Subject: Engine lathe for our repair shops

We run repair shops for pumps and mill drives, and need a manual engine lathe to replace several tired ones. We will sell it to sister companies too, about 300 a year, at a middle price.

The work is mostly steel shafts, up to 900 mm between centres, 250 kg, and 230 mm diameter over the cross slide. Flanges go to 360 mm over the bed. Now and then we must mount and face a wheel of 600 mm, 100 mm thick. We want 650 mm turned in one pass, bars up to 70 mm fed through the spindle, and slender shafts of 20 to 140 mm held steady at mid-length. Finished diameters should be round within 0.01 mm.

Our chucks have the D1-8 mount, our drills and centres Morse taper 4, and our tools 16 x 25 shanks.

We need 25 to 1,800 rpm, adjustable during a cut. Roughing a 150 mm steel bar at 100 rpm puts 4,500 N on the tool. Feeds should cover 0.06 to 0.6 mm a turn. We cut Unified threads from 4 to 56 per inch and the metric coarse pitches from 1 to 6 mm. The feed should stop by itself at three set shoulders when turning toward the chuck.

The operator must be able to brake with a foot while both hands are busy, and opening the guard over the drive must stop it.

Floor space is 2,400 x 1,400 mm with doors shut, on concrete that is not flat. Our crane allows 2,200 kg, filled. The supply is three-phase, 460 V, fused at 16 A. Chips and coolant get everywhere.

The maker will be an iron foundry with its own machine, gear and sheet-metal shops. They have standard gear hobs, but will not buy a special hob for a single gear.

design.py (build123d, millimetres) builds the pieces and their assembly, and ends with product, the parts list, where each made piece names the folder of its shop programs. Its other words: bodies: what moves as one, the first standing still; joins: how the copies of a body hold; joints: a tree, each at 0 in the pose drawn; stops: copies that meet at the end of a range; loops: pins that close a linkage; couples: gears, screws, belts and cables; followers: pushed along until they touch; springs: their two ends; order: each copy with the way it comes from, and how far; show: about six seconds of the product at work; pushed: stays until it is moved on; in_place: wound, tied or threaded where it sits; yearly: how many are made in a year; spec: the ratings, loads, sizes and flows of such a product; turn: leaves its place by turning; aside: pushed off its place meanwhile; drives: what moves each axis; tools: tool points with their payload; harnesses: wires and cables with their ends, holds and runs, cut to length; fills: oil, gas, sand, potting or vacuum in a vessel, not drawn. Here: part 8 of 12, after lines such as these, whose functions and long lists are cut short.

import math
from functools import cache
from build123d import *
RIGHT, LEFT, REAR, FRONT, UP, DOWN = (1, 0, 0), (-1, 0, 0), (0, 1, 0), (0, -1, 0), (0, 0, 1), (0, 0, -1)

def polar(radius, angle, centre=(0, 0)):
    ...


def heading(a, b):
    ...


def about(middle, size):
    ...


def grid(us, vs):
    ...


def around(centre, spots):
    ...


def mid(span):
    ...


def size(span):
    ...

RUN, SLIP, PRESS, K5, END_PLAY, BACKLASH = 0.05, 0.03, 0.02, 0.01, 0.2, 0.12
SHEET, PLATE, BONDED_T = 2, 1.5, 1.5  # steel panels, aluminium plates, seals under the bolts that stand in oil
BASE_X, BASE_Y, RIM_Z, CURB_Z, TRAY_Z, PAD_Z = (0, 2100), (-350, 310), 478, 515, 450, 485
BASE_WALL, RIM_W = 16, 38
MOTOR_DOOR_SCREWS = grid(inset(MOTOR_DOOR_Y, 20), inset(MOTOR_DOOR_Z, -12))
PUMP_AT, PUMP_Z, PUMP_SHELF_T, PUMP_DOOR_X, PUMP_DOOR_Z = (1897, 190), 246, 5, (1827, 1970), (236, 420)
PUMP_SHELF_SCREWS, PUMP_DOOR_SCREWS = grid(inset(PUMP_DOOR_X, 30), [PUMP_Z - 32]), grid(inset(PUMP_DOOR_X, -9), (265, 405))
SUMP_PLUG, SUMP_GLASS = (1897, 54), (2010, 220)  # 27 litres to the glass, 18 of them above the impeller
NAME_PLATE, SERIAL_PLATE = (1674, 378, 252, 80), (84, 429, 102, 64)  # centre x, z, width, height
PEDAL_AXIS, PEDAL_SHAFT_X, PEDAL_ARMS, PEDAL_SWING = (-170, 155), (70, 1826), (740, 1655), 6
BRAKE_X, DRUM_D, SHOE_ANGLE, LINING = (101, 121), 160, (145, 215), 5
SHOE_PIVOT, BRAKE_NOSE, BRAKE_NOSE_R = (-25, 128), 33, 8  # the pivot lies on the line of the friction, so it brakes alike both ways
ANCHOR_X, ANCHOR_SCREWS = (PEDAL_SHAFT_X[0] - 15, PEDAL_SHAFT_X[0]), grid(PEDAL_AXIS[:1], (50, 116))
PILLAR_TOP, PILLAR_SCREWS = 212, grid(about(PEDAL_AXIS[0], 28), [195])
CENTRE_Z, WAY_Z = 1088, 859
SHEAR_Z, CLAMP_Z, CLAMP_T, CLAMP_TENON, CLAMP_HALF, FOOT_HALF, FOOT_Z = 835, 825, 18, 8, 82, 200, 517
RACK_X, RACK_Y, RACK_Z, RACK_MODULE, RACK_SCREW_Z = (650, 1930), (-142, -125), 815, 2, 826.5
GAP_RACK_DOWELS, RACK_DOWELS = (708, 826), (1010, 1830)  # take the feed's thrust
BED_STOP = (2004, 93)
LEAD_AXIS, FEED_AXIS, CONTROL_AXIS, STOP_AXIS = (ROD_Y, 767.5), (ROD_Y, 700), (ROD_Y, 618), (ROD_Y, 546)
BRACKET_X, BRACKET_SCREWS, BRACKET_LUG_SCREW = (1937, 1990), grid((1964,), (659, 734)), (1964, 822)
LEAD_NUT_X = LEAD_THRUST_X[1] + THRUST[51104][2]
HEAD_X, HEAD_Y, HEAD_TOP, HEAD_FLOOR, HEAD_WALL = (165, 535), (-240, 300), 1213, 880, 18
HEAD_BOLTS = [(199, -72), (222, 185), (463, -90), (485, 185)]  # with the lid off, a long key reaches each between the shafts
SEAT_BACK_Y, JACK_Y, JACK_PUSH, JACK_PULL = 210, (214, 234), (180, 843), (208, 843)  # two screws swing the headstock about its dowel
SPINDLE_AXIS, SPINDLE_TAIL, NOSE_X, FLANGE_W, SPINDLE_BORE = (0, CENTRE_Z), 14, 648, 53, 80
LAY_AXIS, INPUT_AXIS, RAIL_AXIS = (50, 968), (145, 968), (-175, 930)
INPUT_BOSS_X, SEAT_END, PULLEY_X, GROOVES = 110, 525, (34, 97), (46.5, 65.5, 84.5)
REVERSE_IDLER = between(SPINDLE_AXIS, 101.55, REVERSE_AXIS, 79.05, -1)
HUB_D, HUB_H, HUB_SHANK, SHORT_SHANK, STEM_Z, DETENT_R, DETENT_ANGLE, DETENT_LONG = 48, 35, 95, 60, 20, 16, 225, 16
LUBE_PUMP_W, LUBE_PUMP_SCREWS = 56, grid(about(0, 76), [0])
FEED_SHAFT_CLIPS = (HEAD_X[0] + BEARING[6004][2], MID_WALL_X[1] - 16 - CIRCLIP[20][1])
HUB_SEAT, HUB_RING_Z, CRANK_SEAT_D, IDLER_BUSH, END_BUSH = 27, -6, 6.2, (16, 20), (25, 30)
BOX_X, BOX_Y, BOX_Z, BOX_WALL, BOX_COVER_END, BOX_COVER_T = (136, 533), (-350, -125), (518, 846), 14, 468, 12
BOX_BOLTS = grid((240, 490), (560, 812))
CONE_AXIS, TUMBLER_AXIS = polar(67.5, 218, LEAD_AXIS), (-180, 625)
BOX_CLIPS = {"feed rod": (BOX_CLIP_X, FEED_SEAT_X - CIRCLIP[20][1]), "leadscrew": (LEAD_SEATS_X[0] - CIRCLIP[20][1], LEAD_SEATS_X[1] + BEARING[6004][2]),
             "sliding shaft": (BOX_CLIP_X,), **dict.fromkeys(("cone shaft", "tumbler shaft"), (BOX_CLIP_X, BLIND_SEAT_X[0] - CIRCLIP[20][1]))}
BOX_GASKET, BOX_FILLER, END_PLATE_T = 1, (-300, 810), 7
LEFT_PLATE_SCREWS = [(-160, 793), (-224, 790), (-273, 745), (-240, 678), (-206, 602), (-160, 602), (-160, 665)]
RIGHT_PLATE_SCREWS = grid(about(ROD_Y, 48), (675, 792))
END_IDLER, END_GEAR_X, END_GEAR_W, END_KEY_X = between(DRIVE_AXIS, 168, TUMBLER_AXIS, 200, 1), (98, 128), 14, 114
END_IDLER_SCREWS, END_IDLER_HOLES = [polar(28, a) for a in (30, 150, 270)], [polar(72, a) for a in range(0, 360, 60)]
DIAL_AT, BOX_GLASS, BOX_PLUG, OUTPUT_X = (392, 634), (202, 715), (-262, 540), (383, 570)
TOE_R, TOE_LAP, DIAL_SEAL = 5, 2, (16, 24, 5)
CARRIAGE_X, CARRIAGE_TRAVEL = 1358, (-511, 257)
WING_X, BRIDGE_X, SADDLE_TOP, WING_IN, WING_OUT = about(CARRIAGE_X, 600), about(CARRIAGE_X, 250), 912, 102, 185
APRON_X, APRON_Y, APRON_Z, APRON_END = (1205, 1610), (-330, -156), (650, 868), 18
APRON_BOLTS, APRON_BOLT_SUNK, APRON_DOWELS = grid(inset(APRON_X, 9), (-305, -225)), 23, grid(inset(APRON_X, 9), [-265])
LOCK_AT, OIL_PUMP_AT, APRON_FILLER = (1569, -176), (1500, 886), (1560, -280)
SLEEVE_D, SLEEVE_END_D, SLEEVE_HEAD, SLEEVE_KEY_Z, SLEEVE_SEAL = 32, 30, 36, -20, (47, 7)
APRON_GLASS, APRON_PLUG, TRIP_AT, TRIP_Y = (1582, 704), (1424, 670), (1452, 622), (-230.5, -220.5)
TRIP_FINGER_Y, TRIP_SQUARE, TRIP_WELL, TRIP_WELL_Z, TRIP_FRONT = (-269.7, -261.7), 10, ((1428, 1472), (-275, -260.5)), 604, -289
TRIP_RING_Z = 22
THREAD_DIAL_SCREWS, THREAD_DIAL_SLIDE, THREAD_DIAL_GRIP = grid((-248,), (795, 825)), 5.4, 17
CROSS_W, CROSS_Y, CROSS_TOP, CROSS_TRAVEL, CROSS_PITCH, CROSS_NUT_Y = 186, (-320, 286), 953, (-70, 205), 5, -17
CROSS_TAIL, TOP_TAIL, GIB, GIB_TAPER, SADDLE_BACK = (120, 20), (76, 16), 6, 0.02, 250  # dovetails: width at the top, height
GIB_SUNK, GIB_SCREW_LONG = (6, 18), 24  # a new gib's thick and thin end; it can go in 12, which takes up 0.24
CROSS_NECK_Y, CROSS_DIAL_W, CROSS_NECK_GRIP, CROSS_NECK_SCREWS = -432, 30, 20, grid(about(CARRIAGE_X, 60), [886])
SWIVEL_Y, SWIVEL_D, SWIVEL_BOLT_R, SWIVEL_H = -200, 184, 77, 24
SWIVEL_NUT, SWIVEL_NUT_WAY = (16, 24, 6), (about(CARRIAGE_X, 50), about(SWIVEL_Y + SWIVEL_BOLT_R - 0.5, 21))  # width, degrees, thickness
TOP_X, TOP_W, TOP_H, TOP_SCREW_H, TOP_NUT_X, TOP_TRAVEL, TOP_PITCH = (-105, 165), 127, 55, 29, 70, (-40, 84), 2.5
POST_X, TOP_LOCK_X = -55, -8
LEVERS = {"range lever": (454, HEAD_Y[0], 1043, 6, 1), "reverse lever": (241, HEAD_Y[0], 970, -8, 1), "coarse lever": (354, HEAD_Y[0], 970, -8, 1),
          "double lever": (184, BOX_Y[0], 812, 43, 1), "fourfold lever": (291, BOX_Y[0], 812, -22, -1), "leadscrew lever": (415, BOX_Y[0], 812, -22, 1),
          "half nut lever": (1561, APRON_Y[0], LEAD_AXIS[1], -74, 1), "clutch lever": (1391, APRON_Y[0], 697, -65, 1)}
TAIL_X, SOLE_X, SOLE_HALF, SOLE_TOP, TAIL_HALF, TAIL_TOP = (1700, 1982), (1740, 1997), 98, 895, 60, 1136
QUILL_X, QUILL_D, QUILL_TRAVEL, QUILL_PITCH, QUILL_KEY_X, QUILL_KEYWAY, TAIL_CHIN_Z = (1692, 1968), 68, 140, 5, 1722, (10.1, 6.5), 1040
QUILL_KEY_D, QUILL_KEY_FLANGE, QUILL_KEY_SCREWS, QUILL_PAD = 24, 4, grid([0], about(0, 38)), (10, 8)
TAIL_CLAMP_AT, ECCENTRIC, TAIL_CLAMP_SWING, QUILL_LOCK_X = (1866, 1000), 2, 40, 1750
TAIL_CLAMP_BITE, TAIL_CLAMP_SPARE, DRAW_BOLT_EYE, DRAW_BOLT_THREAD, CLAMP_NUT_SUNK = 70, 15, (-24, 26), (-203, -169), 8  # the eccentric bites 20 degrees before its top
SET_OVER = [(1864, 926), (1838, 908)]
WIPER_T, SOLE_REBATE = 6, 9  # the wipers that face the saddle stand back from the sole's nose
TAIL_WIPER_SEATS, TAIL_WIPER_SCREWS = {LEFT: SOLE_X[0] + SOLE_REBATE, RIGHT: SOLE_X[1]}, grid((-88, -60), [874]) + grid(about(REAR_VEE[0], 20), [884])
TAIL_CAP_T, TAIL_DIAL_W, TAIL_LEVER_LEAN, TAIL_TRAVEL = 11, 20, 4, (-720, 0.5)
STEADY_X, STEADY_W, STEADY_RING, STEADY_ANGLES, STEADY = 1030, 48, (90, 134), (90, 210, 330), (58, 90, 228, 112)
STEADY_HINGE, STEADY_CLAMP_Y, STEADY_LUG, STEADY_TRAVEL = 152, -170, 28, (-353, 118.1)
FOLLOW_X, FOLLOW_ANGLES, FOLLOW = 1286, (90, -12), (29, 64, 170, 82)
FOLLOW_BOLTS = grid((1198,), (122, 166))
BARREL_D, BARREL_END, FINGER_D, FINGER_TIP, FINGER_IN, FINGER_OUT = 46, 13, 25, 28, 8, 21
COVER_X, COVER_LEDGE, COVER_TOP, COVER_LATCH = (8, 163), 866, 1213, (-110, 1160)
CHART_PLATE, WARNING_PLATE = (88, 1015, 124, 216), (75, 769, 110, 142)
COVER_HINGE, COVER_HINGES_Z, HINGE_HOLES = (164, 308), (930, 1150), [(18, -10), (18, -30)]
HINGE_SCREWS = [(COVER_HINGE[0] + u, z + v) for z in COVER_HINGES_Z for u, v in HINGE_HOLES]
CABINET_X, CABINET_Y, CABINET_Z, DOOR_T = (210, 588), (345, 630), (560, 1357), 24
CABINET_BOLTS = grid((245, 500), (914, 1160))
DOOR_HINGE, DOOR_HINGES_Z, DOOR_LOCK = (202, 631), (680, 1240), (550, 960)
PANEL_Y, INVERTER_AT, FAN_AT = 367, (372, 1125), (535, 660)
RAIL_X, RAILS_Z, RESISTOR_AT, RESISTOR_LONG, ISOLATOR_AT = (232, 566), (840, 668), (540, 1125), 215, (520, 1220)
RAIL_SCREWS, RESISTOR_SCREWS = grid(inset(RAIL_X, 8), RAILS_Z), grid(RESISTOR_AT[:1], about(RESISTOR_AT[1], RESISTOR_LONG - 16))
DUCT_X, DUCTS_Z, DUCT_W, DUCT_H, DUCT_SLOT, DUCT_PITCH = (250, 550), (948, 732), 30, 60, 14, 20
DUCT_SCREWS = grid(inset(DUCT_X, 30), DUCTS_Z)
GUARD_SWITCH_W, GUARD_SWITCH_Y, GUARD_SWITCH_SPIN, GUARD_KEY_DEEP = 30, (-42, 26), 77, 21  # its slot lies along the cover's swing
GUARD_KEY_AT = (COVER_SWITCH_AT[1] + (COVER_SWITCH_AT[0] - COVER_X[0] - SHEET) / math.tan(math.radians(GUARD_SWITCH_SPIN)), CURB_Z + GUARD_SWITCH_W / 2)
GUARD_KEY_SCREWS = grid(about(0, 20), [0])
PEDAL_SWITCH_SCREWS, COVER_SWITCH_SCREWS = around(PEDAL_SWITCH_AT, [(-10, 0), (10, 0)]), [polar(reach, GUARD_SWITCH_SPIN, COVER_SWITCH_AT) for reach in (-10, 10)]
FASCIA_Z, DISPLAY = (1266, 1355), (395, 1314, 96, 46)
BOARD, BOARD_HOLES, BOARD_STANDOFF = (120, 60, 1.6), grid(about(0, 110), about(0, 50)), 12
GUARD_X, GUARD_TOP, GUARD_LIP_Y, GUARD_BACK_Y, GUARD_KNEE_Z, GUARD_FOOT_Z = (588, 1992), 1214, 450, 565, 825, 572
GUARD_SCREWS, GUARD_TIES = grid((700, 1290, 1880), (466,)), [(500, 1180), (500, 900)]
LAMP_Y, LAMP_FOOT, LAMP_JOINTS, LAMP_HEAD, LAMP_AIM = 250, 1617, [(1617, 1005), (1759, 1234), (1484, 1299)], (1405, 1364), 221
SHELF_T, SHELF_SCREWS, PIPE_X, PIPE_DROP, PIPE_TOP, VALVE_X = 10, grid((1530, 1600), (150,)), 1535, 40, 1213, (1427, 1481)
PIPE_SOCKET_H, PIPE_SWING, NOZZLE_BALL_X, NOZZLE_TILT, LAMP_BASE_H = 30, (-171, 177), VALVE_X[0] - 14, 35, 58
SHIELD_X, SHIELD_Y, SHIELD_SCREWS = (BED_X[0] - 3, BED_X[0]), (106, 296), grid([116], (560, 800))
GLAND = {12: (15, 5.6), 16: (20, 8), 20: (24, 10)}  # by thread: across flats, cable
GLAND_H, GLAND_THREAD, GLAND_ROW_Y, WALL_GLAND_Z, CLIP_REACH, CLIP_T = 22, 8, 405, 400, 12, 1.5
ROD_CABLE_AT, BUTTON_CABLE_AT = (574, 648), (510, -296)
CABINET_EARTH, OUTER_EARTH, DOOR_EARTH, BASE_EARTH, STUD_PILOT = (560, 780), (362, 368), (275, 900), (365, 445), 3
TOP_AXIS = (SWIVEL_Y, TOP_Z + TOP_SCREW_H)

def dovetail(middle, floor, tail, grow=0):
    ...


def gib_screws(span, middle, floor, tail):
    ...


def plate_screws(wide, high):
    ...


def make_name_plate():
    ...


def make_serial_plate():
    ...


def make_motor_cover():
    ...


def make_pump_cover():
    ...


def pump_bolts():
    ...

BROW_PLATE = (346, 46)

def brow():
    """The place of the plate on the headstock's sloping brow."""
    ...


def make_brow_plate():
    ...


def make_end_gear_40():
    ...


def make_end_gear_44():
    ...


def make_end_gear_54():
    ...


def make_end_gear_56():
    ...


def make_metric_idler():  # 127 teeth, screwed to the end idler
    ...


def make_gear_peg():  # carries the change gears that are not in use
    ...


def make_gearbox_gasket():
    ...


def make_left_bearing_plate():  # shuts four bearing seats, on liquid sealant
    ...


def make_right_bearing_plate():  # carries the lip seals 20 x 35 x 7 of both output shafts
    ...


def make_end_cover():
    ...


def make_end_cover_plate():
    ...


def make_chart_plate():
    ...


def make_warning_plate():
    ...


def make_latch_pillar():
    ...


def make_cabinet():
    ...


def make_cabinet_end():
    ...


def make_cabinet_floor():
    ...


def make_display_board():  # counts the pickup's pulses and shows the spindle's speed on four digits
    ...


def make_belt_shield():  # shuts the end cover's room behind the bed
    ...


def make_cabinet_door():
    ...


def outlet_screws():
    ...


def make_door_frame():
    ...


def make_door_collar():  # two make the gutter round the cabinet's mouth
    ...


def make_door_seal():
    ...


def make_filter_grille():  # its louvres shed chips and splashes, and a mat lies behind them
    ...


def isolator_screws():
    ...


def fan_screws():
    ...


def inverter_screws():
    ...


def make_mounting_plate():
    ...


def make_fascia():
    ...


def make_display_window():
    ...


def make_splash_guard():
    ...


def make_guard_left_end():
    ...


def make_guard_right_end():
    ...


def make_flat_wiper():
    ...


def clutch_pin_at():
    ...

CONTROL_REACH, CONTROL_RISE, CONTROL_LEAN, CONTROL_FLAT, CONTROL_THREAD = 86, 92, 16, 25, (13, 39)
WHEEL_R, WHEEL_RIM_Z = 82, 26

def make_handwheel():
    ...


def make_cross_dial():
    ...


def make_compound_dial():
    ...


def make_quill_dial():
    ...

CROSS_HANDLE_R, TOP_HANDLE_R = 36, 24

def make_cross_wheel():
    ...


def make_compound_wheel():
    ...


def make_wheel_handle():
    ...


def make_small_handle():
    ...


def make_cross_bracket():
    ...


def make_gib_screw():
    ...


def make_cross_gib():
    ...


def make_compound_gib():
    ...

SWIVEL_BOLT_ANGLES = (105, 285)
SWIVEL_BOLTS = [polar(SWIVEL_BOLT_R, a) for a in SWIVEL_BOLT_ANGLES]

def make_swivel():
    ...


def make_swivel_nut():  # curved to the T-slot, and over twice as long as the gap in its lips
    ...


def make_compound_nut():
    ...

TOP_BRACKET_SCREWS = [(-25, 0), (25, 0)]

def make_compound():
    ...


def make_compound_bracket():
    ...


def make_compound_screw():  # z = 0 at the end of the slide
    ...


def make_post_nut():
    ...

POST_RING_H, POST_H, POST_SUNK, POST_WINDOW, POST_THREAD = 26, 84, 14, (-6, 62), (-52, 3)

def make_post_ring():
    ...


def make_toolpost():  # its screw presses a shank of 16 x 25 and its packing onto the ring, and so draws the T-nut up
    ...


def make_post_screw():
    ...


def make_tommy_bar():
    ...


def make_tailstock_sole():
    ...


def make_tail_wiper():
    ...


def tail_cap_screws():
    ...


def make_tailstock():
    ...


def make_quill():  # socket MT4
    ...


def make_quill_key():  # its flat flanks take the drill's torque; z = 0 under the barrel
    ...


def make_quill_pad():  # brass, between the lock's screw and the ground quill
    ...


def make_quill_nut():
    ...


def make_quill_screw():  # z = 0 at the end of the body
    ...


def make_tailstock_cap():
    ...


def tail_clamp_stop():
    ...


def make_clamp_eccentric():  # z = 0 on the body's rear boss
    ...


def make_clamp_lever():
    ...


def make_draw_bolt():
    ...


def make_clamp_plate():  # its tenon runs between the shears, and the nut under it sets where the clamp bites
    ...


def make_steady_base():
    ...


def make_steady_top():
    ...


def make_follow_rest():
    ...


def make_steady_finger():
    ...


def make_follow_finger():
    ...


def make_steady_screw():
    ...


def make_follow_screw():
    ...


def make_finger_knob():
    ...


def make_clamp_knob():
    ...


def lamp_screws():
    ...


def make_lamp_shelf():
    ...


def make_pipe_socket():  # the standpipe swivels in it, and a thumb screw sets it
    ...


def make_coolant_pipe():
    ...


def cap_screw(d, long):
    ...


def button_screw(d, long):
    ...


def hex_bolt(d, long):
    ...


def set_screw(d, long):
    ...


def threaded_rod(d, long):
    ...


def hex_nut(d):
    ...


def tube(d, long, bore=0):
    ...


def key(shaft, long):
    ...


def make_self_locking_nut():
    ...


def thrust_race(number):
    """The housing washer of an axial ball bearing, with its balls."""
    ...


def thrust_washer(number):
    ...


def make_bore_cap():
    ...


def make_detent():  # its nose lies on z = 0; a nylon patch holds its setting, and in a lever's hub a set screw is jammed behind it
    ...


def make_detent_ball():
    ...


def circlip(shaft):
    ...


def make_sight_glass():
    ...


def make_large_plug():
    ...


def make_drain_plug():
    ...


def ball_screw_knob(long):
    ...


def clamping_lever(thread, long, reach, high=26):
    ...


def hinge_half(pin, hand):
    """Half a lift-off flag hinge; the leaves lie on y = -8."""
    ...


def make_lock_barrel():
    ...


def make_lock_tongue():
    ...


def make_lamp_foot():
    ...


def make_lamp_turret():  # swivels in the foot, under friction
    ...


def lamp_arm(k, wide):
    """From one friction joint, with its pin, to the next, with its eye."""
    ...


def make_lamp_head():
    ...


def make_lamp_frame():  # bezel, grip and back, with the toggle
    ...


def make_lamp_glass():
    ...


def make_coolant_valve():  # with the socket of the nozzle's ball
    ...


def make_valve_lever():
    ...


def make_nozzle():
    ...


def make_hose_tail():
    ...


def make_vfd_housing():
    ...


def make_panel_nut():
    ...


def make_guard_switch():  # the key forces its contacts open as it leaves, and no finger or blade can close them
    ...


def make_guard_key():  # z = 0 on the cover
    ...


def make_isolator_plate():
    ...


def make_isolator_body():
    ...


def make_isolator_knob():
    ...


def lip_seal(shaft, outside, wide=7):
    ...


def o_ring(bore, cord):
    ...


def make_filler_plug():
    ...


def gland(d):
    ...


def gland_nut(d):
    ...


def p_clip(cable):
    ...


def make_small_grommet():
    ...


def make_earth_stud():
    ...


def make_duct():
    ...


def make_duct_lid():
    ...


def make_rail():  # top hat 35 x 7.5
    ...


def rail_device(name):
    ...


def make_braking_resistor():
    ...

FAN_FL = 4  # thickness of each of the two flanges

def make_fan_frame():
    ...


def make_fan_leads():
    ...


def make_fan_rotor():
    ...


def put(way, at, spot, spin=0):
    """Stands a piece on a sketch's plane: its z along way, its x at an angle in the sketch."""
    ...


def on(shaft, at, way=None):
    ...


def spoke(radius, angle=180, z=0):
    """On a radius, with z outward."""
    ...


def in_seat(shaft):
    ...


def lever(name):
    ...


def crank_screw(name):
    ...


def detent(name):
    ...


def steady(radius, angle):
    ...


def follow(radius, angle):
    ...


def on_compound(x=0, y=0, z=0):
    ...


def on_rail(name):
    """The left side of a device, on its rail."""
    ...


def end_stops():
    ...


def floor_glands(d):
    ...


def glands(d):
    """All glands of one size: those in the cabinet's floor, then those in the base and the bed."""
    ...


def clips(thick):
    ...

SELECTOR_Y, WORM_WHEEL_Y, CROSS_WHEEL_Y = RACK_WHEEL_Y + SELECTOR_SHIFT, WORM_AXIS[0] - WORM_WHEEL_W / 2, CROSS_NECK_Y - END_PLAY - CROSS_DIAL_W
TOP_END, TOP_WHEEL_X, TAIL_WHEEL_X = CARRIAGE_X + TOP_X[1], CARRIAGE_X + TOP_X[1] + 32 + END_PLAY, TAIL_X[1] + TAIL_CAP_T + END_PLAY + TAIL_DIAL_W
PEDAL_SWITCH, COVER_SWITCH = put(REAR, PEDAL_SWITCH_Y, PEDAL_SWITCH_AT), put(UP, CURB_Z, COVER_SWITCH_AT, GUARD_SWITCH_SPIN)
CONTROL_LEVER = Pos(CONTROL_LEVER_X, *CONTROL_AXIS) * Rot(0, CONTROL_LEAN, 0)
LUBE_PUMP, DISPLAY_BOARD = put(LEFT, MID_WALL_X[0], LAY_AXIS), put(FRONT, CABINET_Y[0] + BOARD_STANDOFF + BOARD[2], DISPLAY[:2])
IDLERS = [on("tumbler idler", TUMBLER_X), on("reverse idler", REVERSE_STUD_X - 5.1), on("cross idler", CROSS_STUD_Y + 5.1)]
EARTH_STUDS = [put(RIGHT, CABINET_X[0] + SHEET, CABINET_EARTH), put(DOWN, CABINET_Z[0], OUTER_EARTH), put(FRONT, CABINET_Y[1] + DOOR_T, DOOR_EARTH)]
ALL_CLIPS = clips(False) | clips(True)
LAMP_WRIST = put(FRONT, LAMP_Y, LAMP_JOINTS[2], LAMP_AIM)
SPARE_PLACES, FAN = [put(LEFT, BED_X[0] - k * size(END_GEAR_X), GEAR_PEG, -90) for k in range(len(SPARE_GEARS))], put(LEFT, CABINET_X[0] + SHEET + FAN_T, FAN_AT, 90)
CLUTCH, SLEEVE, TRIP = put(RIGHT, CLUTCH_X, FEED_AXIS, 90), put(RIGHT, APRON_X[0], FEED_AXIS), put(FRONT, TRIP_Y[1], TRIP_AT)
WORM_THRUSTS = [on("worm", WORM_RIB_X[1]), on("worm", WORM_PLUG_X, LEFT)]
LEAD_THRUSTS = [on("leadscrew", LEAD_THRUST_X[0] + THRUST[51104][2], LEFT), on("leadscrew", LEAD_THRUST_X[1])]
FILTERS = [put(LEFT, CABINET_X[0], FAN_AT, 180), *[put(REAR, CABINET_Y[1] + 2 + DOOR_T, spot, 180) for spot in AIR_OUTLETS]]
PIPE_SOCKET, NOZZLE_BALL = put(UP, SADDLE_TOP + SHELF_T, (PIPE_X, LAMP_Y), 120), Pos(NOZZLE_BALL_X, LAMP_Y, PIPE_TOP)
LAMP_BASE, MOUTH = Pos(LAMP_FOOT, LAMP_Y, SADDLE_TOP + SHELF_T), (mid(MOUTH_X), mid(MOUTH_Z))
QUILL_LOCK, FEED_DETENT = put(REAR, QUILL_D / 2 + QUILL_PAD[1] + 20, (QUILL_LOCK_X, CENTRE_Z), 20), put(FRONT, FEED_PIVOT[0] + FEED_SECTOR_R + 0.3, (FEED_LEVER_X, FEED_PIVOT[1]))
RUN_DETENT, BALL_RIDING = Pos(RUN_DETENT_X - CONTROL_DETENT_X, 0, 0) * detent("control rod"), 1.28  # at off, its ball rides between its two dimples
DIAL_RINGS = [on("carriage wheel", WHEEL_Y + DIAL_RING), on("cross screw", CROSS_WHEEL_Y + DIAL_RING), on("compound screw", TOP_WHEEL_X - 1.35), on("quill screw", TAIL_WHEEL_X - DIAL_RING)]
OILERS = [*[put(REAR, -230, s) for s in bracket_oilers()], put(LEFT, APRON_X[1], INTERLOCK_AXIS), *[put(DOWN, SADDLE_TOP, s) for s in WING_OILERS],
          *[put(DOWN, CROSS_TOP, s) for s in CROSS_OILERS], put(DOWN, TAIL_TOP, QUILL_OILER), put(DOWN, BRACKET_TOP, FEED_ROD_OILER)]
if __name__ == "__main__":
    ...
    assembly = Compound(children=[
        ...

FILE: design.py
        *[on_compound(z=-SWIVEL_H - 7 - SWIVEL_NUT[2]) * Rot(0, 0, a) * make_swivel_nut() for a in SWIVEL_BOLT_ANGLES],  # Swivel nut
        put(FRONT, CROSS_Y[0], dovetail(CARRIAGE_X, SADDLE_TOP, CROSS_TAIL)[1]) * make_cross_gib(),  # Cross gib-1
        put(FRONT, CROSS_Y[0] + GIB_SUNK[0], gib_screws(CROSS_Y, CARRIAGE_X, SADDLE_TOP, CROSS_TAIL)[0][1]) * make_gib_screw(),  # Gib screw-1
        put(REAR, CROSS_Y[1] - GIB_SUNK[1], gib_screws(CROSS_Y, CARRIAGE_X, SADDLE_TOP, CROSS_TAIL)[1][1]) * make_gib_screw(),  # Gib screw-2
        *[put(UP, CROSS_TOP - 8, s) * cap_screw(8, 25) for s in grid([CARRIAGE_X], about(CROSS_NUT_Y, 28))],  # Cap screw M8x25
        on("cross screw", APRON_Y[0] - 12, REAR) * thrust_race(51102),  # Thrust bearing race-1
        on("cross screw", APRON_Y[0] - 12, REAR) * thrust_washer(51102),  # Thrust bearing washer-1
        Location() * make_cross_bracket(),  # Cross bracket-1
        *[put(FRONT, APRON_Y[0] - CROSS_NECK_GRIP, s) * cap_screw(8, 35) for s in CROSS_NECK_SCREWS],  # Cap screw M8x35
        on("cross screw", CROSS_NECK_Y + 9 - END_PLAY) * thrust_race(51102),  # Thrust bearing race-2
        on("cross screw", CROSS_NECK_Y + 9 - END_PLAY) * thrust_washer(51102),  # Thrust bearing washer-2
        on("cross screw", CROSS_NECK_Y - END_PLAY) * make_cross_dial(),  # Cross dial-1
        on("cross screw", CROSS_WHEEL_Y - 16) * in_seat(15) * key(15, 20),  # Key 5x5x20-2
        on("cross screw", CROSS_WHEEL_Y) * make_cross_wheel(),  # Cross wheel-1
        on("cross screw", CROSS_WHEEL_Y - 32) * hex_nut(12),  # Nut M12-2
        on("cross screw", CROSS_WHEEL_Y) * Pos(CROSS_HANDLE_R, 0, 28) * make_wheel_handle(),  # Wheel handle-2
        on_compound(z=-SWIVEL_H) * make_swivel(),  # Swivel-1
        on_compound(TOP_NUT_X, 0, TOP_SCREW_H) * make_compound_nut(),  # Compound nut-1
        on_compound() * make_compound(),  # Compound-1
        on_compound() * put(RIGHT, TOP_X[1], dovetail(0, 0, TOP_TAIL)[1]) * make_compound_gib(),  # Compound gib-1
        on_compound() * put(RIGHT, TOP_X[1] - GIB_SUNK[0], gib_screws(TOP_X[::-1], 0, 0, TOP_TAIL)[0][1]) * make_gib_screw(),  # Gib screw-3
        on_compound() * put(LEFT, TOP_X[0] + GIB_SUNK[1], gib_screws(TOP_X[::-1], 0, 0, TOP_TAIL)[1][1]) * make_gib_screw(),  # Gib screw-4
        on("compound screw", TOP_END) * make_compound_screw(),  # Compound screw-1
        put(RIGHT, TOP_END, TOP_AXIS) * make_compound_bracket(),  # Compound bracket-1
        *[put(RIGHT, TOP_END + 5.5, s) * cap_screw(6, 16) for s in around(TOP_AXIS, TOP_BRACKET_SCREWS)],  # Cap screw M6x16
        on("compound screw", TOP_WHEEL_X - 20) * make_compound_dial(),  # Compound dial-1
        on("compound screw", TOP_END + 42) * in_seat(12) * key(12, 16),  # Key 4x4x16-1
        on("compound screw", TOP_WHEEL_X) * make_compound_wheel(),  # Compound wheel-1
        on("compound screw", TOP_WHEEL_X + 20) * hex_nut(12),  # Nut M12-3
        *[on("compound screw", TOP_WHEEL_X) * Pos(x, 0, 20) * make_small_handle() for x in (-TOP_HANDLE_R, TOP_HANDLE_R)],  # Small handle
        on_compound() * put(FRONT, -71.3, (TOP_LOCK_X, 9)) * cap_screw(8, 35),  # Cap screw M8x35-6
        *[on_compound() * put(UP, 12 - SWIVEL_H, s) * cap_screw(8, 25) for s in SWIVEL_BOLTS],  # Cap screw M8x25
        on_compound(POST_X, 0, TOP_H - 14) * make_post_nut(),  # Post nut-1
        on_compound(POST_X, 0, TOP_H) * make_post_ring(),  # Post ring-1
        on_compound(POST_X, 0, TOP_H + POST_RING_H) * make_toolpost(),  # Toolpost-1
        on_compound(POST_X, 0, TOP_H + POST_RING_H + POST_H) * make_post_screw(),  # Post screw-1
        on_compound(POST_X, 0, TOP_H + POST_RING_H + POST_H + 17) * Rot(0, 72, 0) * make_tommy_bar(),  # Tommy bar-1

        # ---- Rests
        put(RIGHT, FOLLOW_X, SPINDLE_AXIS) * make_follow_rest(),  # Follow rest-1
        follow(FOLLOW[2], FOLLOW_ANGLES[0]) * make_follow_screw(),  # Follow screw-1
        follow(FOLLOW[0], FOLLOW_ANGLES[0]) * make_follow_finger(),  # Follow finger-1
        follow(FOLLOW[2] + END_PLAY, FOLLOW_ANGLES[0]) * make_finger_knob(),  # Finger knob-1
        follow(FOLLOW[2] + END_PLAY, FOLLOW_ANGLES[0]) * spoke(11, 0, 6) * set_screw(6, 6),  # Set screw M6x6-11
        follow(FOLLOW[3], FOLLOW_ANGLES[0]) * spoke(FINGER_D / 2 - 3, 0) * ball_screw_knob(34),  # Thumb screw-1
        follow(FOLLOW[2], FOLLOW_ANGLES[1]) * make_follow_screw(),  # Follow screw-2
        follow(FOLLOW[0], FOLLOW_ANGLES[1]) * make_follow_finger(),  # Follow finger-2
        follow(FOLLOW[2] + END_PLAY, FOLLOW_ANGLES[1]) * make_finger_knob(),  # Finger knob-2
        follow(FOLLOW[2] + END_PLAY, FOLLOW_ANGLES[1]) * spoke(11, 0, 6) * set_screw(6, 6),  # Set screw M6x6-12
        follow(FOLLOW[3], FOLLOW_ANGLES[1]) * spoke(FINGER_D / 2 - 3, 0) * ball_screw_knob(34),  # Thumb screw-2
        *[put(UP, SADDLE_TOP + 16, s) * hex_bolt(10, 45) for s in FOLLOW_BOLTS],  # Bolt M10x45
        Pos(STEADY_X, 0, CLAMP_Z) * make_clamp_plate(),  # Clamp plate-1
        Pos(STEADY_X, 0, SOLE_TOP + 19) * threaded_rod(16, 115),  # Stud M16-5
        put(RIGHT, STEADY_X, SPINDLE_AXIS) * make_steady_base(),  # Steady base-1
        steady(STEADY[2], STEADY_ANGLES[1]) * make_steady_screw(),  # Steady screw-1
        steady(STEADY[0], STEADY_ANGLES[1]) * make_steady_finger(),  # Steady finger-1
        steady(STEADY[2] + END_PLAY, STEADY_ANGLES[1]) * make_finger_knob(),  # Finger knob-3
        steady(STEADY[2] + END_PLAY, STEADY_ANGLES[1]) * spoke(11, 0, 6) * set_screw(6, 6),  # Set screw M6x6-13
        steady(STEADY[3], STEADY_ANGLES[1]) * spoke(FINGER_D / 2 - 3, 0) * ball_screw_knob(34),  # Thumb screw-3
        steady(STEADY[2], STEADY_ANGLES[2]) * make_steady_screw(),  # Steady screw-2
        steady(STEADY[0], STEADY_ANGLES[2]) * make_steady_finger(),  # Steady finger-2
        steady(STEADY[2] + END_PLAY, STEADY_ANGLES[2]) * make_finger_knob(),  # Finger knob-4
        steady(STEADY[2] + END_PLAY, STEADY_ANGLES[2]) * spoke(11, 0, 6) * set_screw(6, 6),  # Set screw M6x6-14
        steady(STEADY[3], STEADY_ANGLES[2]) * spoke(FINGER_D / 2 - 3, 0) * ball_screw_knob(34),  # Thumb screw-4
        put(RIGHT, STEADY_X, SPINDLE_AXIS) * make_steady_top(),  # Steady top-1
        put(RIGHT, STEADY_X - 22.5, (STEADY_HINGE, CENTRE_Z)) * tube(12, 45),  # Pin 12x45-2
        steady(STEADY[2], STEADY_ANGLES[0]) * make_steady_screw(),  # Steady screw-3
        steady(STEADY[0], STEADY_ANGLES[0]) * make_steady_finger(),  # Steady finger-3
        steady(STEADY[2] + END_PLAY, STEADY_ANGLES[0]) * make_finger_knob(),  # Finger knob-5
        steady(STEADY[2] + END_PLAY, STEADY_ANGLES[0]) * spoke(11, 0, 6) * set_screw(6, 6),  # Set screw M6x6-15
        steady(STEADY[3], STEADY_ANGLES[0]) * spoke(FINGER_D / 2 - 3, 0) * ball_screw_knob(34),  # Thumb screw-5
        put(UP, CENTRE_Z + 22, (STEADY_X, STEADY_CLAMP_Y)) * make_clamp_knob(),  # Clamp knob-1
        Pos(STEADY_X, 0, SOLE_TOP) * hex_nut(16),  # Nut M16
        Pos(STEADY_X, 0, CLAMP_Z + CLAMP_TENON) * hex_nut(16),  # Nut M16

        # ---- Tailstock
        Location() * make_tailstock(),  # Tailstock-1
        put(REAR, TAIL_HALF, tail_clamp_stop()) * tube(5, 12),  # Stop pin-9
        Pos(TAIL_CLAMP_AT[0], 0, TAIL_CLAMP_AT[1] + polar(ECCENTRIC, TAIL_CLAMP_BITE)[1]) * make_draw_bolt(),  # Draw bolt-1
        on("tailstock clamp", TAIL_HALF + 8) * make_clamp_eccentric(),  # Clamp eccentric-1
        on("tailstock clamp", TAIL_HALF + 8) * spoke(4, -90, 17) * make_clamp_lever(),  # Clamp lever-1
        Location() * make_tailstock_sole(),  # Tailstock sole-1
        *[put(FRONT, -90, s) * set_screw(16, 40) for s in SET_OVER],  # Set over screw
        *[put(REAR, 90, s) * set_screw(16, 40) for s in SET_OVER],  # Set over screw
        Pos(TAIL_CLAMP_AT[0], 0, CLAMP_Z) * make_clamp_plate(),  # Clamp plate-2
        put(RIGHT, QUILL_X[0], SPINDLE_AXIS) * make_quill(),  # Quill-1
        put(RIGHT, QUILL_X[1] - 45, SPINDLE_AXIS) * make_quill_nut(),  # Quill nut-1
        Pos(QUILL_KEY_X, 0, TAIL_CHIN_Z) * make_quill_key(),  # Quill key-1
        *[put(DOWN, TAIL_CHIN_Z - QUILL_KEY_FLANGE, s) * cap_screw(5, 16) for s in around((QUILL_KEY_X, 0), QUILL_KEY_SCREWS)],  # Cap screw M5x16
        on("quill screw", TAIL_X[1]) * make_quill_screw(),  # Quill screw-1
        on("quill screw", TAIL_X[1], LEFT) * thrust_race(51102),  # Thrust bearing race-3
        on("quill screw", TAIL_X[1], LEFT) * thrust_washer(51102),  # Thrust bearing washer-3
        put(RIGHT, TAIL_X[1], SPINDLE_AXIS) * make_tailstock_cap(),  # Tailstock cap-1
        *[put(RIGHT, TAIL_X[1] + 5.5, s) * cap_screw(5, 16) for s in around(SPINDLE_AXIS, tail_cap_screws())],  # Cap screw M5x16
        on("quill screw", TAIL_WHEEL_X - TAIL_DIAL_W) * make_quill_dial(),  # Quill dial-1
        on("quill screw", TAIL_WHEEL_X + 16) * in_seat(15) * key(15, 20),  # Key 5x5x20-3
        on("quill screw", TAIL_WHEEL_X) * make_handwheel(),  # Handwheel-2
        on("quill screw", TAIL_WHEEL_X + 32) * hex_nut(12),  # Nut M12-4
        on("quill screw", TAIL_WHEEL_X) * Pos(WHEEL_R, 0, WHEEL_RIM_Z + 8) * make_wheel_handle(),  # Wheel handle-3
        put(REAR, QUILL_D / 2, (QUILL_LOCK_X, CENTRE_Z)) * make_quill_pad(),  # Quill pad-1
        QUILL_LOCK * clamping_lever(12, 20, 80),  # Quill lock-1
        *[put(UP, WAY_Z, s) * cap_screw(8, 25) for s in [BED_STOP]],  # Cap screw M8x25

        # ---- Cabinet
        Location() * make_cabinet(),  # Cabinet-1
        Pos(0, 0, CABINET_Z[0]) * make_cabinet_floor(),  # Cabinet floor-1
        Pos(0, 0, CABINET_Z[1] - SHEET) * make_cabinet_end(),  # Cabinet end-1
        Location() * make_door_frame(),  # Door frame-1
        *[put(REAR, CABINET_Y[1], MOUTH, spin) * make_door_collar() for spin in (0, 180)],  # Door collar
        *[place * make_filter_grille() for place in FILTERS],  # Filter grille
        Location() * make_fascia(),  # Fascia-1
        put(FRONT, CABINET_Y[0], DISPLAY[:2]) * make_display_window(),  # Display window-1
        *[put(FRONT, PANEL_Y, s) * tube(20, 20, 11) for s in CABINET_BOLTS],  # Panel spacer
        Location() * make_mounting_plate(),  # Mounting plate-1
        *[put(REAR, PANEL_Y + 3, s) * hex_bolt(10, 45) for s in CABINET_BOLTS],  # Bolt M10x45
        put(REAR, PANEL_Y + 3, INVERTER_AT, 180) * make_vfd_housing(),  # Inverter housing-1
        *[put(REAR, PANEL_Y + 6, s) * button_screw(4, 8) for s in inverter_screws()],  # Plate screw
        put(REAR, PANEL_Y + 3, RESISTOR_AT) * make_braking_resistor(),  # Braking resistor-1
        *[put(REAR, PANEL_Y + 5, s) * button_screw(4, 8) for s in RESISTOR_SCREWS],  # Plate screw
        *[put(REAR, PANEL_Y + 3, (mid(RAIL_X), z)) * make_rail() for z in RAILS_Z],  # Rail
        *[place * rail_device("End stop") for place in end_stops()],  # End stop
        on_rail("Main breaker") * rail_device("Main breaker"),  # Main breaker-1
        on_rail("Main contactor") * rail_device("Main contactor"),  # Main contactor-1
        on_rail("Pump breaker") * rail_device("Pump breaker"),  # Pump breaker-1
        on_rail("Pump contactor") * rail_device("Pump contactor"),  # Pump contactor-1
        on_rail("Control breaker") * rail_device("Control breaker"),  # Control breaker-1
        on_rail("Control supply") * rail_device("Control supply"),  # Control supply-1
        on_rail("Run relay") * rail_device("Run relay"),  # Run relay-1
        on_rail("Switch terminals") * rail_device("Switch terminals"),  # Switch terminals-1
        on_rail("Power terminals") * rail_device("Power terminals"),  # Power terminals-1
        on_rail("Control terminals") * rail_device("Control terminals"),  # Control terminals-1
        *[put(REAR, PANEL_Y + 4, s) * button_screw(4, 8) for s in RAIL_SCREWS],  # Plate screw
        *[put(REAR, PANEL_Y + 3, (mid(DUCT_X), z)) * make_duct() for z in DUCTS_Z],  # Duct
        *[put(REAR, PANEL_Y + 3 + DUCT_H, (mid(DUCT_X), z)) * make_duct_lid() for z in DUCTS_Z],  # Duct lid
        *[put(REAR, PANEL_Y + 4.5, s) * button_screw(4, 8) for s in DUCT_SCREWS],  # Plate screw
        *[put(REAR, CABINET_Y[0], s) * tube(4.2, BOARD_STANDOFF, 3) for s in around(DISPLAY, BOARD_HOLES)],  # Standoff
        DISPLAY_BOARD * make_display_board(),  # Display board-1
        *[put(REAR, CABINET_Y[0] + BOARD_STANDOFF + BOARD[2], s) * button_screw(3, 6) for s in around(DISPLAY, BOARD_HOLES)],  # Board screw
        put(LEFT, CABINET_X[0], ISOLATOR_AT, 180) * make_isolator_body(),  # Isolator body-1
        put(LEFT, CABINET_X[0], ISOLATOR_AT, 180) * make_isolator_plate(),  # Isolator plate-1
        put(LEFT, CABINET_X[0], ISOLATOR_AT, 180) * make_isolator_knob(),  # Isolator knob-1
        *[put(LEFT, CABINET_X[0] - 3.5, s) * button_screw(4, 12) for s in around(ISOLATOR_AT, isolator_screws())],  # Button screw M4x12

        # ---- Guards, covers and plates
        Location() * make_splash_guard(),  # Splash guard-1
        Location() * make_guard_left_end(),  # Guard left end-1
        Location() * make_guard_right_end(),  # Guard right end-1
        *[put(FRONT, BASE_Y[1] - RIM_W - SHEET, s) * cap_screw(8, 25) for s in GUARD_SCREWS],  # Cap screw M8x25
        *[put(RIGHT, GUARD_X[0] + SHEET, s) * cap_screw(6, 16) for s in GUARD_TIES],  # Cap screw M6x16
        *[put(LEFT, CABINET_X[1] - SHEET, s) * hex_nut(6) for s in GUARD_TIES],  # Nut M6
        Location() * make_cabinet_door(),  # Cabinet door-1
        put(FRONT, CABINET_Y[1] + DOOR_T, MOUTH) * make_door_seal(),  # Door seal-1
        *[put(UP, z, DOOR_HINGE, 90) * hinge_half(True, -1) for z in DOOR_HINGES_Z],  # Door hinge pin
        *[put(UP, z, DOOR_HINGE, 90) * hinge_half(False, -1) for z in DOOR_HINGES_Z],  # Door hinge socket
        put(REAR, CABINET_Y[1] + 2 + DOOR_T, DOOR_LOCK) * make_lock_barrel(),  # Lock barrel-1
        put(REAR, CABINET_Y[1] + 2 + DOOR_T, DOOR_LOCK) * make_panel_nut(),  # Panel nut-6
        put(REAR, CABINET_Y[1] + 2 + DOOR_T, DOOR_LOCK) * make_lock_tongue(),  # Lock tongue-1
        COVER_SWITCH * make_guard_switch(),  # Guard switch-1
        put(RIGHT, COVER_X[0] + SHEET, GUARD_KEY_AT) * make_guard_key(),  # Guard key-1
        *[put(UP, CURB_Z + GUARD_SWITCH_W, s) * cap_screw(4, 40) for s in COVER_SWITCH_SCREWS],  # Limit switch screw
        put(LEFT, HEAD_X[0], COVER_LATCH, 30) * make_latch_pillar(),  # Latch pillar-1
        Location() * make_end_cover(),  # End cover-1
        Location() * make_end_cover_plate(),  # End cover plate-1
        *[put(UP, z, COVER_HINGE) * hinge_half(True, 1) for z in COVER_HINGES_Z],  # Cover hinge pin
        *[put(UP, z, COVER_HINGE) * hinge_half(False, 1) for z in COVER_HINGES_Z],  # Cover hinge socket
        put(FRONT, HEAD_Y[0] - 2, CHART_PLATE[:2]) * make_chart_plate(),  # Chart plate-1
        put(FRONT, BOX_Y[0], WARNING_PLATE[:2]) * make_warning_plate(),  # Warning plate-1
        *[put(REAR, HEAD_Y[1] + 4, s) * cap_screw(6, 16) for s in HINGE_SCREWS],  # Cap screw M6x16

        put(LEFT, COVER_X[0], COVER_LATCH) * make_clamp_knob(),  # Clamp knob-2
        Location() * make_motor_cover(),  # Motor cover-1
        *[put(LEFT, BASE_X[0] - SHEET, s) * button_screw(6, 12) for s in MOTOR_DOOR_SCREWS],  # Cover screw
        Location() * make_pump_cover(),  # Pump cover-1
        *[put(REAR, BASE_Y[1] + SHEET, s) * button_screw(6, 12) for s in PUMP_DOOR_SCREWS],  # Cover screw
        put(FRONT, BASE_Y[0], NAME_PLATE[:2]) * make_name_plate(),  # Name plate-1
        *[put(FRONT, BASE_Y[0] - PLATE, s) * button_screw(4, 8) for s in around(NAME_PLATE[:2], plate_screws(*NAME_PLATE[2:]))],  # Plate screw
        put(FRONT, BASE_Y[0], SERIAL_PLATE[:2]) * make_serial_plate(),  # Serial plate-1
        *[put(FRONT, BASE_Y[0] - PLATE, s) * button_screw(4, 8) for s in around(SERIAL_PLATE[:2], plate_screws(*SERIAL_PLATE[2:]))],  # Plate screw
        brow() * make_brow_plate(),  # Brow plate-1
        *[brow() * Pos(*s, PLATE) * button_screw(4, 8) for s in plate_screws(*BROW_PLATE)],  # Plate screw

        # ---- Lamp and coolant pipe
        Pos(0, 0, SADDLE_TOP) * make_lamp_shelf(),  # Lamp shelf-1
        PIPE_SOCKET * make_pipe_socket(),  # Pipe socket-1
        PIPE_SOCKET * spoke(8, 0, PIPE_SOCKET_H - 12) * ball_screw_knob(34),  # Thumb screw-6
        Pos(PIPE_X, LAMP_Y, SADDLE_TOP) * make_coolant_pipe(),  # Coolant pipe-1
        Pos(PIPE_X, LAMP_Y, SADDLE_TOP - PIPE_DROP) * make_hose_tail(),  # Hose tail-1
        *[put(UP, SADDLE_TOP + SHELF_T, s) * hex_bolt(10, 25) for s in SHELF_SCREWS],  # Bolt M10x25
        put(RIGHT, VALVE_X[0], (LAMP_Y, PIPE_TOP)) * make_coolant_valve(),  # Coolant valve-1
        Pos(mid(VALVE_X), LAMP_Y, PIPE_TOP + 18) * make_valve_lever(),  # Valve lever-1
        NOZZLE_BALL * make_nozzle(),  # Nozzle-1
        LAMP_BASE * make_lamp_foot(),  # Lamp foot-1
        LAMP_BASE * make_lamp_turret(),  # Lamp turret-1
        put(FRONT, LAMP_Y, LAMP_JOINTS[0], heading(*LAMP_JOINTS[:2])) * lamp_arm(0, 16),  # Lamp lower arm-1
        put(FRONT, LAMP_Y, LAMP_JOINTS[1], heading(*LAMP_JOINTS[1:])) * lamp_arm(1, 14),  # Lamp upper arm-1
        LAMP_WRIST * make_lamp_head(),  # Lamp head-1
        LAMP_WRIST * make_lamp_frame(),  # Lamp frame-1
        LAMP_WRIST * make_lamp_glass(),  # Lamp glass-1
        *[put(UP, SADDLE_TOP + SHELF_T + 8, s) * cap_screw(5, 16) for s in lamp_screws()],  # Cap screw M5x16
        # ---- Seals, bushes, clips and plugs
        *[lever(name) * Pos(0, 0, HUB_RING_Z) * o_ring(12, 2) for name in LEVERS if name != "half nut lever"],  # Hub ring
        *[place * o_ring(12, 2) for place in DIAL_RINGS],  # Hub ring
        *[place * tube(6 + PRESS, 7) for place in OILERS],  # Oiler
        *[put(UP, APRON_Z[1] - 18, s) * tube(10, 28) for s in APRON_DOWELS],  # Dowel
        *[place * Pos(0, 0, -5) * tube(IDLER_BUSH[1] + 2 * PRESS, 10, IDLER_BUSH[0]) for place in IDLERS],  # Idler bush
        on("end idler", END_GEAR_X[0]) * tube(END_BUSH[1] + 2 * PRESS, size(END_GEAR_X), END_BUSH[0]),  # End idler bush-1
        *[on(shaft, x) * circlip(20) for shaft in ("drive shaft", "reverse shaft") for x in FEED_SHAFT_CLIPS],  # Circlip 20
        *[on(shaft, x) * circlip(20) for shaft, xs in BOX_CLIPS.items() for x in xs],  # Circlip 20
        put(REAR, BASE_Y[1], SUMP_PLUG) * make_drain_plug(),  # Drain plug-4
        *[put(LEFT, HEAD_X[0], s) * make_drain_plug() for s in around(LAY_AXIS, LUBE_PUMP_SCREWS)],  # Drain plug
        put(LEFT, HEAD_X[0], REVERSE_IDLER) * make_large_plug(),  # Large plug-1
        put(REAR, APRON_Y[1], clutch_pin_at()) * make_large_plug(),  # Large plug-2
        *[put(LEFT, PEDAL_SHAFT_X[0] - 3, s) * button_screw(6, 12) for s in PILLAR_SCREWS],  # Cover screw
        Location() * make_belt_shield(),  # Belt shield-1
        *[put(LEFT, SHIELD_X[0], s) * button_screw(6, 12) for s in SHIELD_SCREWS],  # Cover screw
        # ---- What holds and earths the wiring
        *[place * gland(12) for place in glands(12).values()],  # Gland M12
        *[place * gland(16) for place in glands(16).values()],  # Gland M16
        *[place * gland(20) for place in glands(20).values()],  # Gland M20
        *[place * Pos(0, 0, -SHEET - 3.5) * gland_nut(12) for place in floor_glands(12).values()],  # Gland nut M12
        *[place * Pos(0, 0, -SHEET - 3.5) * gland_nut(16) for place in floor_glands(16).values()],  # Gland nut M16
        *[place * Pos(0, 0, -SHEET - 3.5) * gland_nut(20) for place in floor_glands(20).values()],  # Gland nut M20
        *[place * p_clip(GLAND[12][1]) for place in clips(False).values()],  # Small clip
        *[place * p_clip(GLAND[16][1]) for place in clips(True).values()],  # Large clip
        *[place * Pos(0, 0, CLIP_T) * button_screw(4, 12) for place in ALL_CLIPS.values()],  # Button screw M4x12
        put(DOWN, BOX_Z[0], BUTTON_CABLE_AT) * make_small_grommet(),  # Small grommet-1
        *[place * make_earth_stud() for place in EARTH_STUDS],  # Earth stud
        *[place * Pos(0, 0, 3) * tube(12, 1.6, 6.4) for place in EARTH_STUDS],  # Washer M6
        *[place * Pos(0, 0, 4.6) * hex_nut(6) for place in EARTH_STUDS],  # Nut M6
        put(REAR, BASE_Y[1], BASE_EARTH) * tube(12, 1.6, 6.4),  # Washer M6-4
        put(REAR, BASE_Y[1] + 1.6, BASE_EARTH) * button_screw(6, 12),  # Cover screw

        # ---- What shuts the feed gearbox
        Location() * make_gearbox_gasket(),  # Gearbox gasket-1
        put(RIGHT, BOX_X[0], (0, 0)) * make_left_bearing_plate(),  # Left bearing plate-1
        *[put(LEFT, BOX_X[0] - END_PLATE_T / 2, s) * button_screw(6, 12) for s in LEFT_PLATE_SCREWS],  # Cover screw
        put(RIGHT, BOX_X[0] - END_PLATE_T, TUMBLER_AXIS) * lip_seal(20, 35),  # Drive shaft seal-2
        put(RIGHT, BOX_X[1], (0, 0)) * make_right_bearing_plate(),  # Right bearing plate-1
        *[put(RIGHT, BOX_X[1] + END_PLATE_T, s) * cap_screw(6, 16) for s in RIGHT_PLATE_SCREWS],  # Cap screw M6x16
        *[put(LEFT, BOX_X[1] + END_PLATE_T, s) * lip_seal(20, 35) for s in (LEAD_AXIS, FEED_AXIS)],  # Drive shaft seal
        put(LEFT, BOX_X[0], BOX_FILLER) * make_filler_plug(),  # Filler plug-2

        # ---- Gears for metric threads, and the cabinet's fan
        on("end idler", END_GEAR_X[0]) * make_metric_idler(),  # Metric idler-1
        *[on("end idler", END_GEAR_X[0]) * Pos(*s) * Rot(180, 0, 0) * cap_screw(6, 25) for s in END_IDLER_SCREWS],  # Cap screw M6x25
        SPARE_PLACES[0] * make_gear_peg(),  # Gear peg-1
        SPARE_PLACES[0] * make_end_gear_40(),  # End gear 40-1
        SPARE_PLACES[1] * make_end_gear_44(),  # End gear 44-1
        SPARE_PLACES[2] * make_end_gear_54(),  # End gear 54-1
        SPARE_PLACES[3] * make_end_gear_56(),  # End gear 56-1
        *[place * spoke(16, z=size(END_GEAR_X) - 6) * set_screw(6, 6) for place in SPARE_PLACES],  # Set screw M6x6
        FAN * make_fan_frame(),  # Fan frame-1
        FAN * make_fan_rotor(),  # Fan rotor-1
        FAN * make_fan_leads(),  # Fan leads-1
        *[put(FRONT, CABINET_Y[1] + DOOR_T, s) * button_screw(4, 8) for s in outlet_screws()],  # Plate screw
        *[Pos(x + min(way) * WIPER_T, 0, 0) * make_tail_wiper() for way, x in TAIL_WIPER_SEATS.items()],  # Tail wiper
        *[Pos(x + min(way) * WIPER_T, -SOLE_HALF, WAY_Z) * make_flat_wiper() for way, x in TAIL_WIPER_SEATS.items()],  # Flat wiper
        *[put(way, x, s) * Pos(0, 0, WIPER_T) * button_screw(4, 12) for way, x in TAIL_WIPER_SEATS.items() for s in TAIL_WIPER_SCREWS],  # Button screw M4x12
        *[put(RIGHT, CABINET_X[0] + SHEET + FAN_FL, s) * button_screw(4, 12) for s in fan_screws()],  # Button screw M4x12
        on("motor", GROOVES[1]) * spoke(29) * set_screw(8, 10),  # Set screw M8x10-9
        on("input shaft", GROOVES[1]) * spoke(25) * set_screw(8, 10),  # Set screw M8x10-10
        *[detent(name) * put(DOWN, -DETENT_LONG - 10, (0, 0)) * set_screw(8, 10) for name in LEVERS],  # Set screw M8x10

        # ---- Further seals, locks and dowels
        put(REAR, BOX_Y[0], DIAL_AT) * lip_seal(*DIAL_SEAL),  # Dial seal-1
        RUN_DETENT * make_detent(),  # Detent-13
        RUN_DETENT * Pos(0, 0, -BALL_RIDING) * make_detent_ball(),  # Detent ball-13
        *[crank_screw(name) * set_screw(6, 16) for name in LEVERS],  # Set screw M6x16
        put(UP, SADDLE_TOP - 4, APRON_FILLER) * make_large_plug(),  # Large plug-3
        CONTROL_LEVER * put(FRONT, -CONTROL_FLAT, (0, 0)) * hex_nut(12),  # Nut M12-5
        *[put(RIGHT, APRON_X[1] + THREAD_DIAL_GRIP, s) * cap_screw(6, 25) for s in THREAD_DIAL_SCREWS],  # Cap screw M6x25
        *[put(UP, SADDLE_TOP - APRON_BOLT_SUNK, s) * cap_screw(8, 35) for s in APRON_BOLTS],  # Cap screw M8x35
        *[put(DOWN, CLAMP_Z - CLAMP_T + CLAMP_NUT_SUNK, (x, 0)) * make_self_locking_nut() for x in (STEADY_X, TAIL_CLAMP_AT[0])],  # Self locking nut
        *[put(UP, HEAD_FLOOR, s) * tube(24, BONDED_T, 16.7) for s in HEAD_BOLTS],  # Bonded seal M16
        *[put(FRONT, BOX_Y[1] - BOX_WALL, s) * tube(18, BONDED_T, 12.7) for s in BOX_BOLTS],  # Bonded seal M12
        *[put(FRONT, RACK_Y[1] + 14, s) * tube(10, 28) for s in grid(GAP_RACK_DOWELS + RACK_DOWELS, [RACK_SCREW_Z])],  # Dowel
        *[put(UP, PUMP_Z + 10, s) * cap_screw(6, 16) for s in pump_bolts()],  # Cap screw M6x16
        put(REAR, BASE_Y[1], SUMP_GLASS) * make_sight_glass(),  # Sight glass-3
        *[put(LEFT, ANCHOR_X[0], s) * cap_screw(12, 35) for s in ANCHOR_SCREWS],  # Cap screw M12x35
        put(RIGHT, BRAKE_X[1] + END_PLAY, SHOE_PIVOT) * circlip(20),  # Circlip 20-16
        put(REAR, SEAT_BACK_Y + 25, JACK_PUSH) * hex_bolt(10, 25),  # Bolt M10x25-7
        put(REAR, JACK_Y[1], JACK_PULL) * hex_bolt(10, 45),  # Bolt M10x45-9
        *[put(LEFT, COVER_X[0], s) * button_screw(4, 8) for s in around(GUARD_KEY_AT, GUARD_KEY_SCREWS)],  # Plate screw
        SLEEVE * Pos(0, 0, SLEEVE_KEY_Z) * in_seat(25) * key(25, 28),  # Key 8x7x28-5
        TRIP * Pos(0, 0, TRIP_RING_Z) * o_ring(12, 2),  # Hub ring-12
        put(FRONT, TRIP_FINGER_Y[0], TRIP_AT) * tube(12, 1.6, 6.4),  # Washer M6-5
        put(FRONT, TRIP_FINGER_Y[0] - 1.6, TRIP_AT) * button_screw(6, 12),  # Cover screw-27
        put(FRONT, TRIP_FRONT, TRIP_AT) * make_large_plug(),  # Large plug-4
        FEED_DETENT * make_detent(),  # Detent-14
        FEED_DETENT * make_detent_ball(),  # Detent ball-14

        # ---- Thrust bearings of worm and leadscrew
        *[place * thrust_race(51102) for place in WORM_THRUSTS],  # Thrust bearing race
        *[place * thrust_washer(51102) for place in WORM_THRUSTS],  # Thrust bearing washer
        *[place * thrust_race(51104) for place in LEAD_THRUSTS],  # Lead thrust race
        *[place * thrust_washer(51104) for place in LEAD_THRUSTS],  # Lead thrust washer
        on("leadscrew", LEAD_NUT_X) * make_self_locking_nut(),  # Self locking nut-3
        put(RIGHT, BRACKET_X[1], LEAD_AXIS) * make_bore_cap(),  # Bore cap-2
